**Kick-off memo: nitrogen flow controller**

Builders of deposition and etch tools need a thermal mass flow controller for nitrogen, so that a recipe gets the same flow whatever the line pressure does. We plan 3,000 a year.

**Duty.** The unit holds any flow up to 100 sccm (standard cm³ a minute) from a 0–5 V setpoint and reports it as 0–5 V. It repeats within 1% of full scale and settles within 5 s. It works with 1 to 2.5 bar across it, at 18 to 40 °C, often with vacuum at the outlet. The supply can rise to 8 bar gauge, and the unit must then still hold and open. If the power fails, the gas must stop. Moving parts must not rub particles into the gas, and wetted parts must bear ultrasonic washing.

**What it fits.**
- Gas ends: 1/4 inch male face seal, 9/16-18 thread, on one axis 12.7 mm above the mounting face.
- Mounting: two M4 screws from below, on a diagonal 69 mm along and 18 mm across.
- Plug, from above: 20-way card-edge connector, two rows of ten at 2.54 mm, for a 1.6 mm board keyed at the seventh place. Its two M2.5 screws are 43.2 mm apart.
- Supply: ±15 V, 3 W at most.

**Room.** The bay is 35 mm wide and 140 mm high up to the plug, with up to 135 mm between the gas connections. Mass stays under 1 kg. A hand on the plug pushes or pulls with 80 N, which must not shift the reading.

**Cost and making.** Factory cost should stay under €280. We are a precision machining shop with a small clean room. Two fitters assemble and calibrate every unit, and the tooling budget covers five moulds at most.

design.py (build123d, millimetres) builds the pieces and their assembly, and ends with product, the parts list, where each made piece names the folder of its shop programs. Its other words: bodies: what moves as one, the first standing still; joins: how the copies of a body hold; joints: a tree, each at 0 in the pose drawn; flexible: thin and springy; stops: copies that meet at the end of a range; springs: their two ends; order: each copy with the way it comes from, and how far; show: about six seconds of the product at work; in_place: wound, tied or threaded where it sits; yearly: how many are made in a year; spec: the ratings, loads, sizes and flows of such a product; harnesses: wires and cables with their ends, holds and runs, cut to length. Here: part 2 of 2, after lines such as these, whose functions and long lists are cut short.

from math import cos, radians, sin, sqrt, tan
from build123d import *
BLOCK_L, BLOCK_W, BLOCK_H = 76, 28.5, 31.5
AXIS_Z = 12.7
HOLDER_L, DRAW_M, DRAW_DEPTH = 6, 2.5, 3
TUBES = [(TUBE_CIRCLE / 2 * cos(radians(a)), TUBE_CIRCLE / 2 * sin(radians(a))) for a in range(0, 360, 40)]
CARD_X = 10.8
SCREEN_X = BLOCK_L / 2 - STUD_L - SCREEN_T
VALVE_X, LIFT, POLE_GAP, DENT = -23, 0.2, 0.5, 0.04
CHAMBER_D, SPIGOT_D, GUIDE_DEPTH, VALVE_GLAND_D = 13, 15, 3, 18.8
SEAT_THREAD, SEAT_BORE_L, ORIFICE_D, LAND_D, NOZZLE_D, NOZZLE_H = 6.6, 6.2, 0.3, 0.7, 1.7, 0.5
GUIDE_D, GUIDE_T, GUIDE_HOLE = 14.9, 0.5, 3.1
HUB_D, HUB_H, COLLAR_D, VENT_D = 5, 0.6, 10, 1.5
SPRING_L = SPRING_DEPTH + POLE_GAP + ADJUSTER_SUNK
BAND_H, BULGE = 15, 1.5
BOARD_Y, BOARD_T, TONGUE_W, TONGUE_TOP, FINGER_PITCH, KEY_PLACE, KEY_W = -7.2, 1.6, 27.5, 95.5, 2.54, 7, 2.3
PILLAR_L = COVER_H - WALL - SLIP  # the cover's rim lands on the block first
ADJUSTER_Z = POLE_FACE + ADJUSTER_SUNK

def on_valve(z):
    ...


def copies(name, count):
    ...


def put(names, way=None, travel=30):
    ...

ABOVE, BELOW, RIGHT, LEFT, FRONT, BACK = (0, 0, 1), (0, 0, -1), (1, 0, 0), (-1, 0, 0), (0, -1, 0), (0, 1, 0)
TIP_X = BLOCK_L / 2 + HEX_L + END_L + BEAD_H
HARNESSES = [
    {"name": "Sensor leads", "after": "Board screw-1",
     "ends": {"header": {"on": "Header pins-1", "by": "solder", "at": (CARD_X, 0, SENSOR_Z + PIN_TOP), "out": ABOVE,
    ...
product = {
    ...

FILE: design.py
    "springs": [
        {"copy": "Closing spring-1", "from": ["plunger", on_valve(ADJUSTER_Z - SPRING_L)], "to": ["frame", on_valve(ADJUSTER_Z)]},
        {"copy": "Bypass spring-1", "from": ["frame", (CARD_X + HOLDER_L / 2, 0, AXIS_Z)], "to": ["frame", (SCREEN_X, 0, AXIS_Z)]},
        # the guide spring lies flat in the shut valve, and pushes back only once it is lifted
        {"copy": "Guide spring-1", "from": ["frame", Vector(on_valve(-GUIDE_DEPTH)) + ((CHAMBER_D + GUIDE_D) / 4, 0, 0)],
         "to": ["plunger", Vector(on_valve(-GUIDE_DEPTH)) + ((HUB_D + GUIDE_HOLE) / 4, 0, 0)]}],
    "harnesses": HARNESSES,
    "order": [
        {"group": "bundle", "steps": [put("Bypass holder-1"), put(copies("Bypass tube", len(TUBES)), RIGHT)]},
        {"group": "bypass", "steps": [put("@bundle"), put("Bypass O-ring-1", LEFT)]},
        # the tube is spun and wound while it is straight, and then bent
        {"group": "wound tube", "steps": [put("Capillary-1"), put(copies("Sensor winding", 2)) | {"in_place": "wound"}]},
        {"group": "loop", "steps": [put("Sensor foot-1"), put("@wound tube", ABOVE)]},
        {"group": "housing", "steps": [put("Sensor housing-1"), put("Insulation pad-1", FRONT), put(["Header bar-1", "Header pins-1"], FRONT)]},
        {"group": "lid", "steps": [put("Sensor lid-1"), put("Insulation pad-2", BACK)]},
        {"group": "sensor", "steps": [put("@loop"), put("@housing", BACK), put(copies("Housing screw", 2), ABOVE),
                                      put("@lid", FRONT), put(copies("Lid screw", 4), FRONT)]},
        {"group": "stem", "steps": [put("Valve sleeve-1"), put("Pole-1", ABOVE)]},
        {"group": "adjuster", "steps": [put("Adjusting screw-1"), put("Adjuster O-ring-1", BELOW)]},
        {"group": "sleeve", "steps": [put("@stem"), put("@adjuster", BELOW, 70)]},
        {"group": "inlet", "steps": [put("Fitting-1"), put("Port O-ring-1", LEFT)]},
        {"group": "outlet", "steps": [put("Fitting-2"), put("Port O-ring-2", RIGHT)]},
        {"group": "seat", "steps": [put("Valve seat-1"), put("Seat O-ring-1", BELOW)]},
        {"group": "plunger", "steps": [put("Tip holder-1"), put("Valve tip-1", BELOW),  # the tip is moulded in place
                                       put("Tip shim-1", ABOVE), put("Guide spring-1", ABOVE), put("Plunger-1", ABOVE)]},
        {"group": "coil", "steps": [put("Bobbin-1"), put("Valve coil-1") | {"in_place": "wound"}]},
        {"group": "cover", "steps": [put("Front shell-1"), put(copies("Post insert", 2), ABOVE), put("Rear shell-1", BACK)]},
        put("Base block-1"), put("@bypass", RIGHT, 45), put("Bypass spring-1", RIGHT), put("Inlet screen-1", RIGHT),
        put("@inlet", RIGHT), put("@outlet", LEFT),
        put(copies("Sensor O-ring", 2), ABOVE), put("@sensor", ABOVE), put(copies("Foot screw", 4), ABOVE),
        put("@seat", ABOVE), put("@plunger", ABOVE), put("Guide wave washer-1", ABOVE), put("Closing spring-1", ABOVE),
        put("Valve O-ring-1", ABOVE), put("@sleeve", ABOVE), put(copies("Flange screw", 4), ABOVE),
        put("Flux washer-1", ABOVE, 60), put("@coil", ABOVE, 60), put("Coil pad-1", ABOVE), put("Coil can-1", ABOVE, 60),
        put("Wave washer-1", ABOVE), put("Coil washer-1", ABOVE), put("Coil nut-1", ABOVE), put("Lock nut-1", ABOVE),
        put(copies("Pillar", 2), ABOVE, 60), put(copies("Pillar screw", 4)[1::2], ABOVE),
        {"put": copies("Pillar screw", 4)[::2], "path": [(0, 0, 12), (0, -30, 0)]},  # in under the lugs
        put("Board-1", FRONT), put(copies("Board screw", 4), FRONT),
        put("@cover", ABOVE, 100), put("Cover screw-1", ABOVE)],
    "show": [{"move": {"valve": share * LIFT}, "seconds": 1.5} for share in (0.5, 1, 0.6, 0)],
    "spec": {
        "size": [2 * TIP_X, BLOCK_W + BULGE, BLOCK_H + TONGUE_TOP], "grams": 820,
        "volts": 15,  # the supply is +15 V and -15 V
        "watts": 2.6, "bar": 10, "range_c": [15, 45], "meets": ["N2"],
        "mates": [["Fitting-1", "face seal 1/4 male", (TIP_X, 0, AXIS_Z), RIGHT],
                  ["Fitting-2", "face seal 1/4 male", (-TIP_X, 0, AXIS_Z), LEFT],
                  ["Base block-1", "MFC foot", (0, 0, 0), BELOW]],
        "wetted": ["Base block-1", *copies("Fitting", 2), "Inlet screen-1", "Bypass holder-1", *copies("Bypass tube", len(TUBES)),
                   "Sensor foot-1", "Capillary-1", "Valve seat-1", "Valve tip-1", "Tip holder-1", "Tip shim-1", "Guide spring-1", "Plunger-1",
                   "Closing spring-1", "Valve sleeve-1", "Pole-1", *copies("Port O-ring", 2), *copies("Sensor O-ring", 2),
                   "Seat O-ring-1", "Valve O-ring-1", "Bypass O-ring-1", "Bypass spring-1", "Guide wave washer-1",
                   "Adjusting screw-1", "Adjuster O-ring-1"],
        "loads": [*[{"in": name, "bar": 10} for name in ("Base block-1", "Valve sleeve-1", "Capillary-1")],
                  *[{"on": "Board-1", "newtons": 100, "way": way, "at": (CARD_X, BOARD_Y, BLOCK_H + TONGUE_TOP)}
                    for way in (BELOW, ABOVE)],  # a hand on the plug
                  {"on": "Rear shell-1", "newtons": 100, "way": FRONT, "at": (0, BLOCK_W / 2 + BULGE, BLOCK_H + PILLAR_L)}],
        "work": [{"drive": "valve", "by": "motor", "out": "valve", "travel": LIFT, "rated": 3.8}],
        "flows": [{"of": "nitrogen", "bar": 10, "in": (TIP_X - 2, 0, AXIS_Z), "out": (2 - TIP_X, 0, AXIS_Z),
                   "open": {"valve": LIFT}, "shut": {"valve": 0}, "bore": ORIFICE_D}]},
}
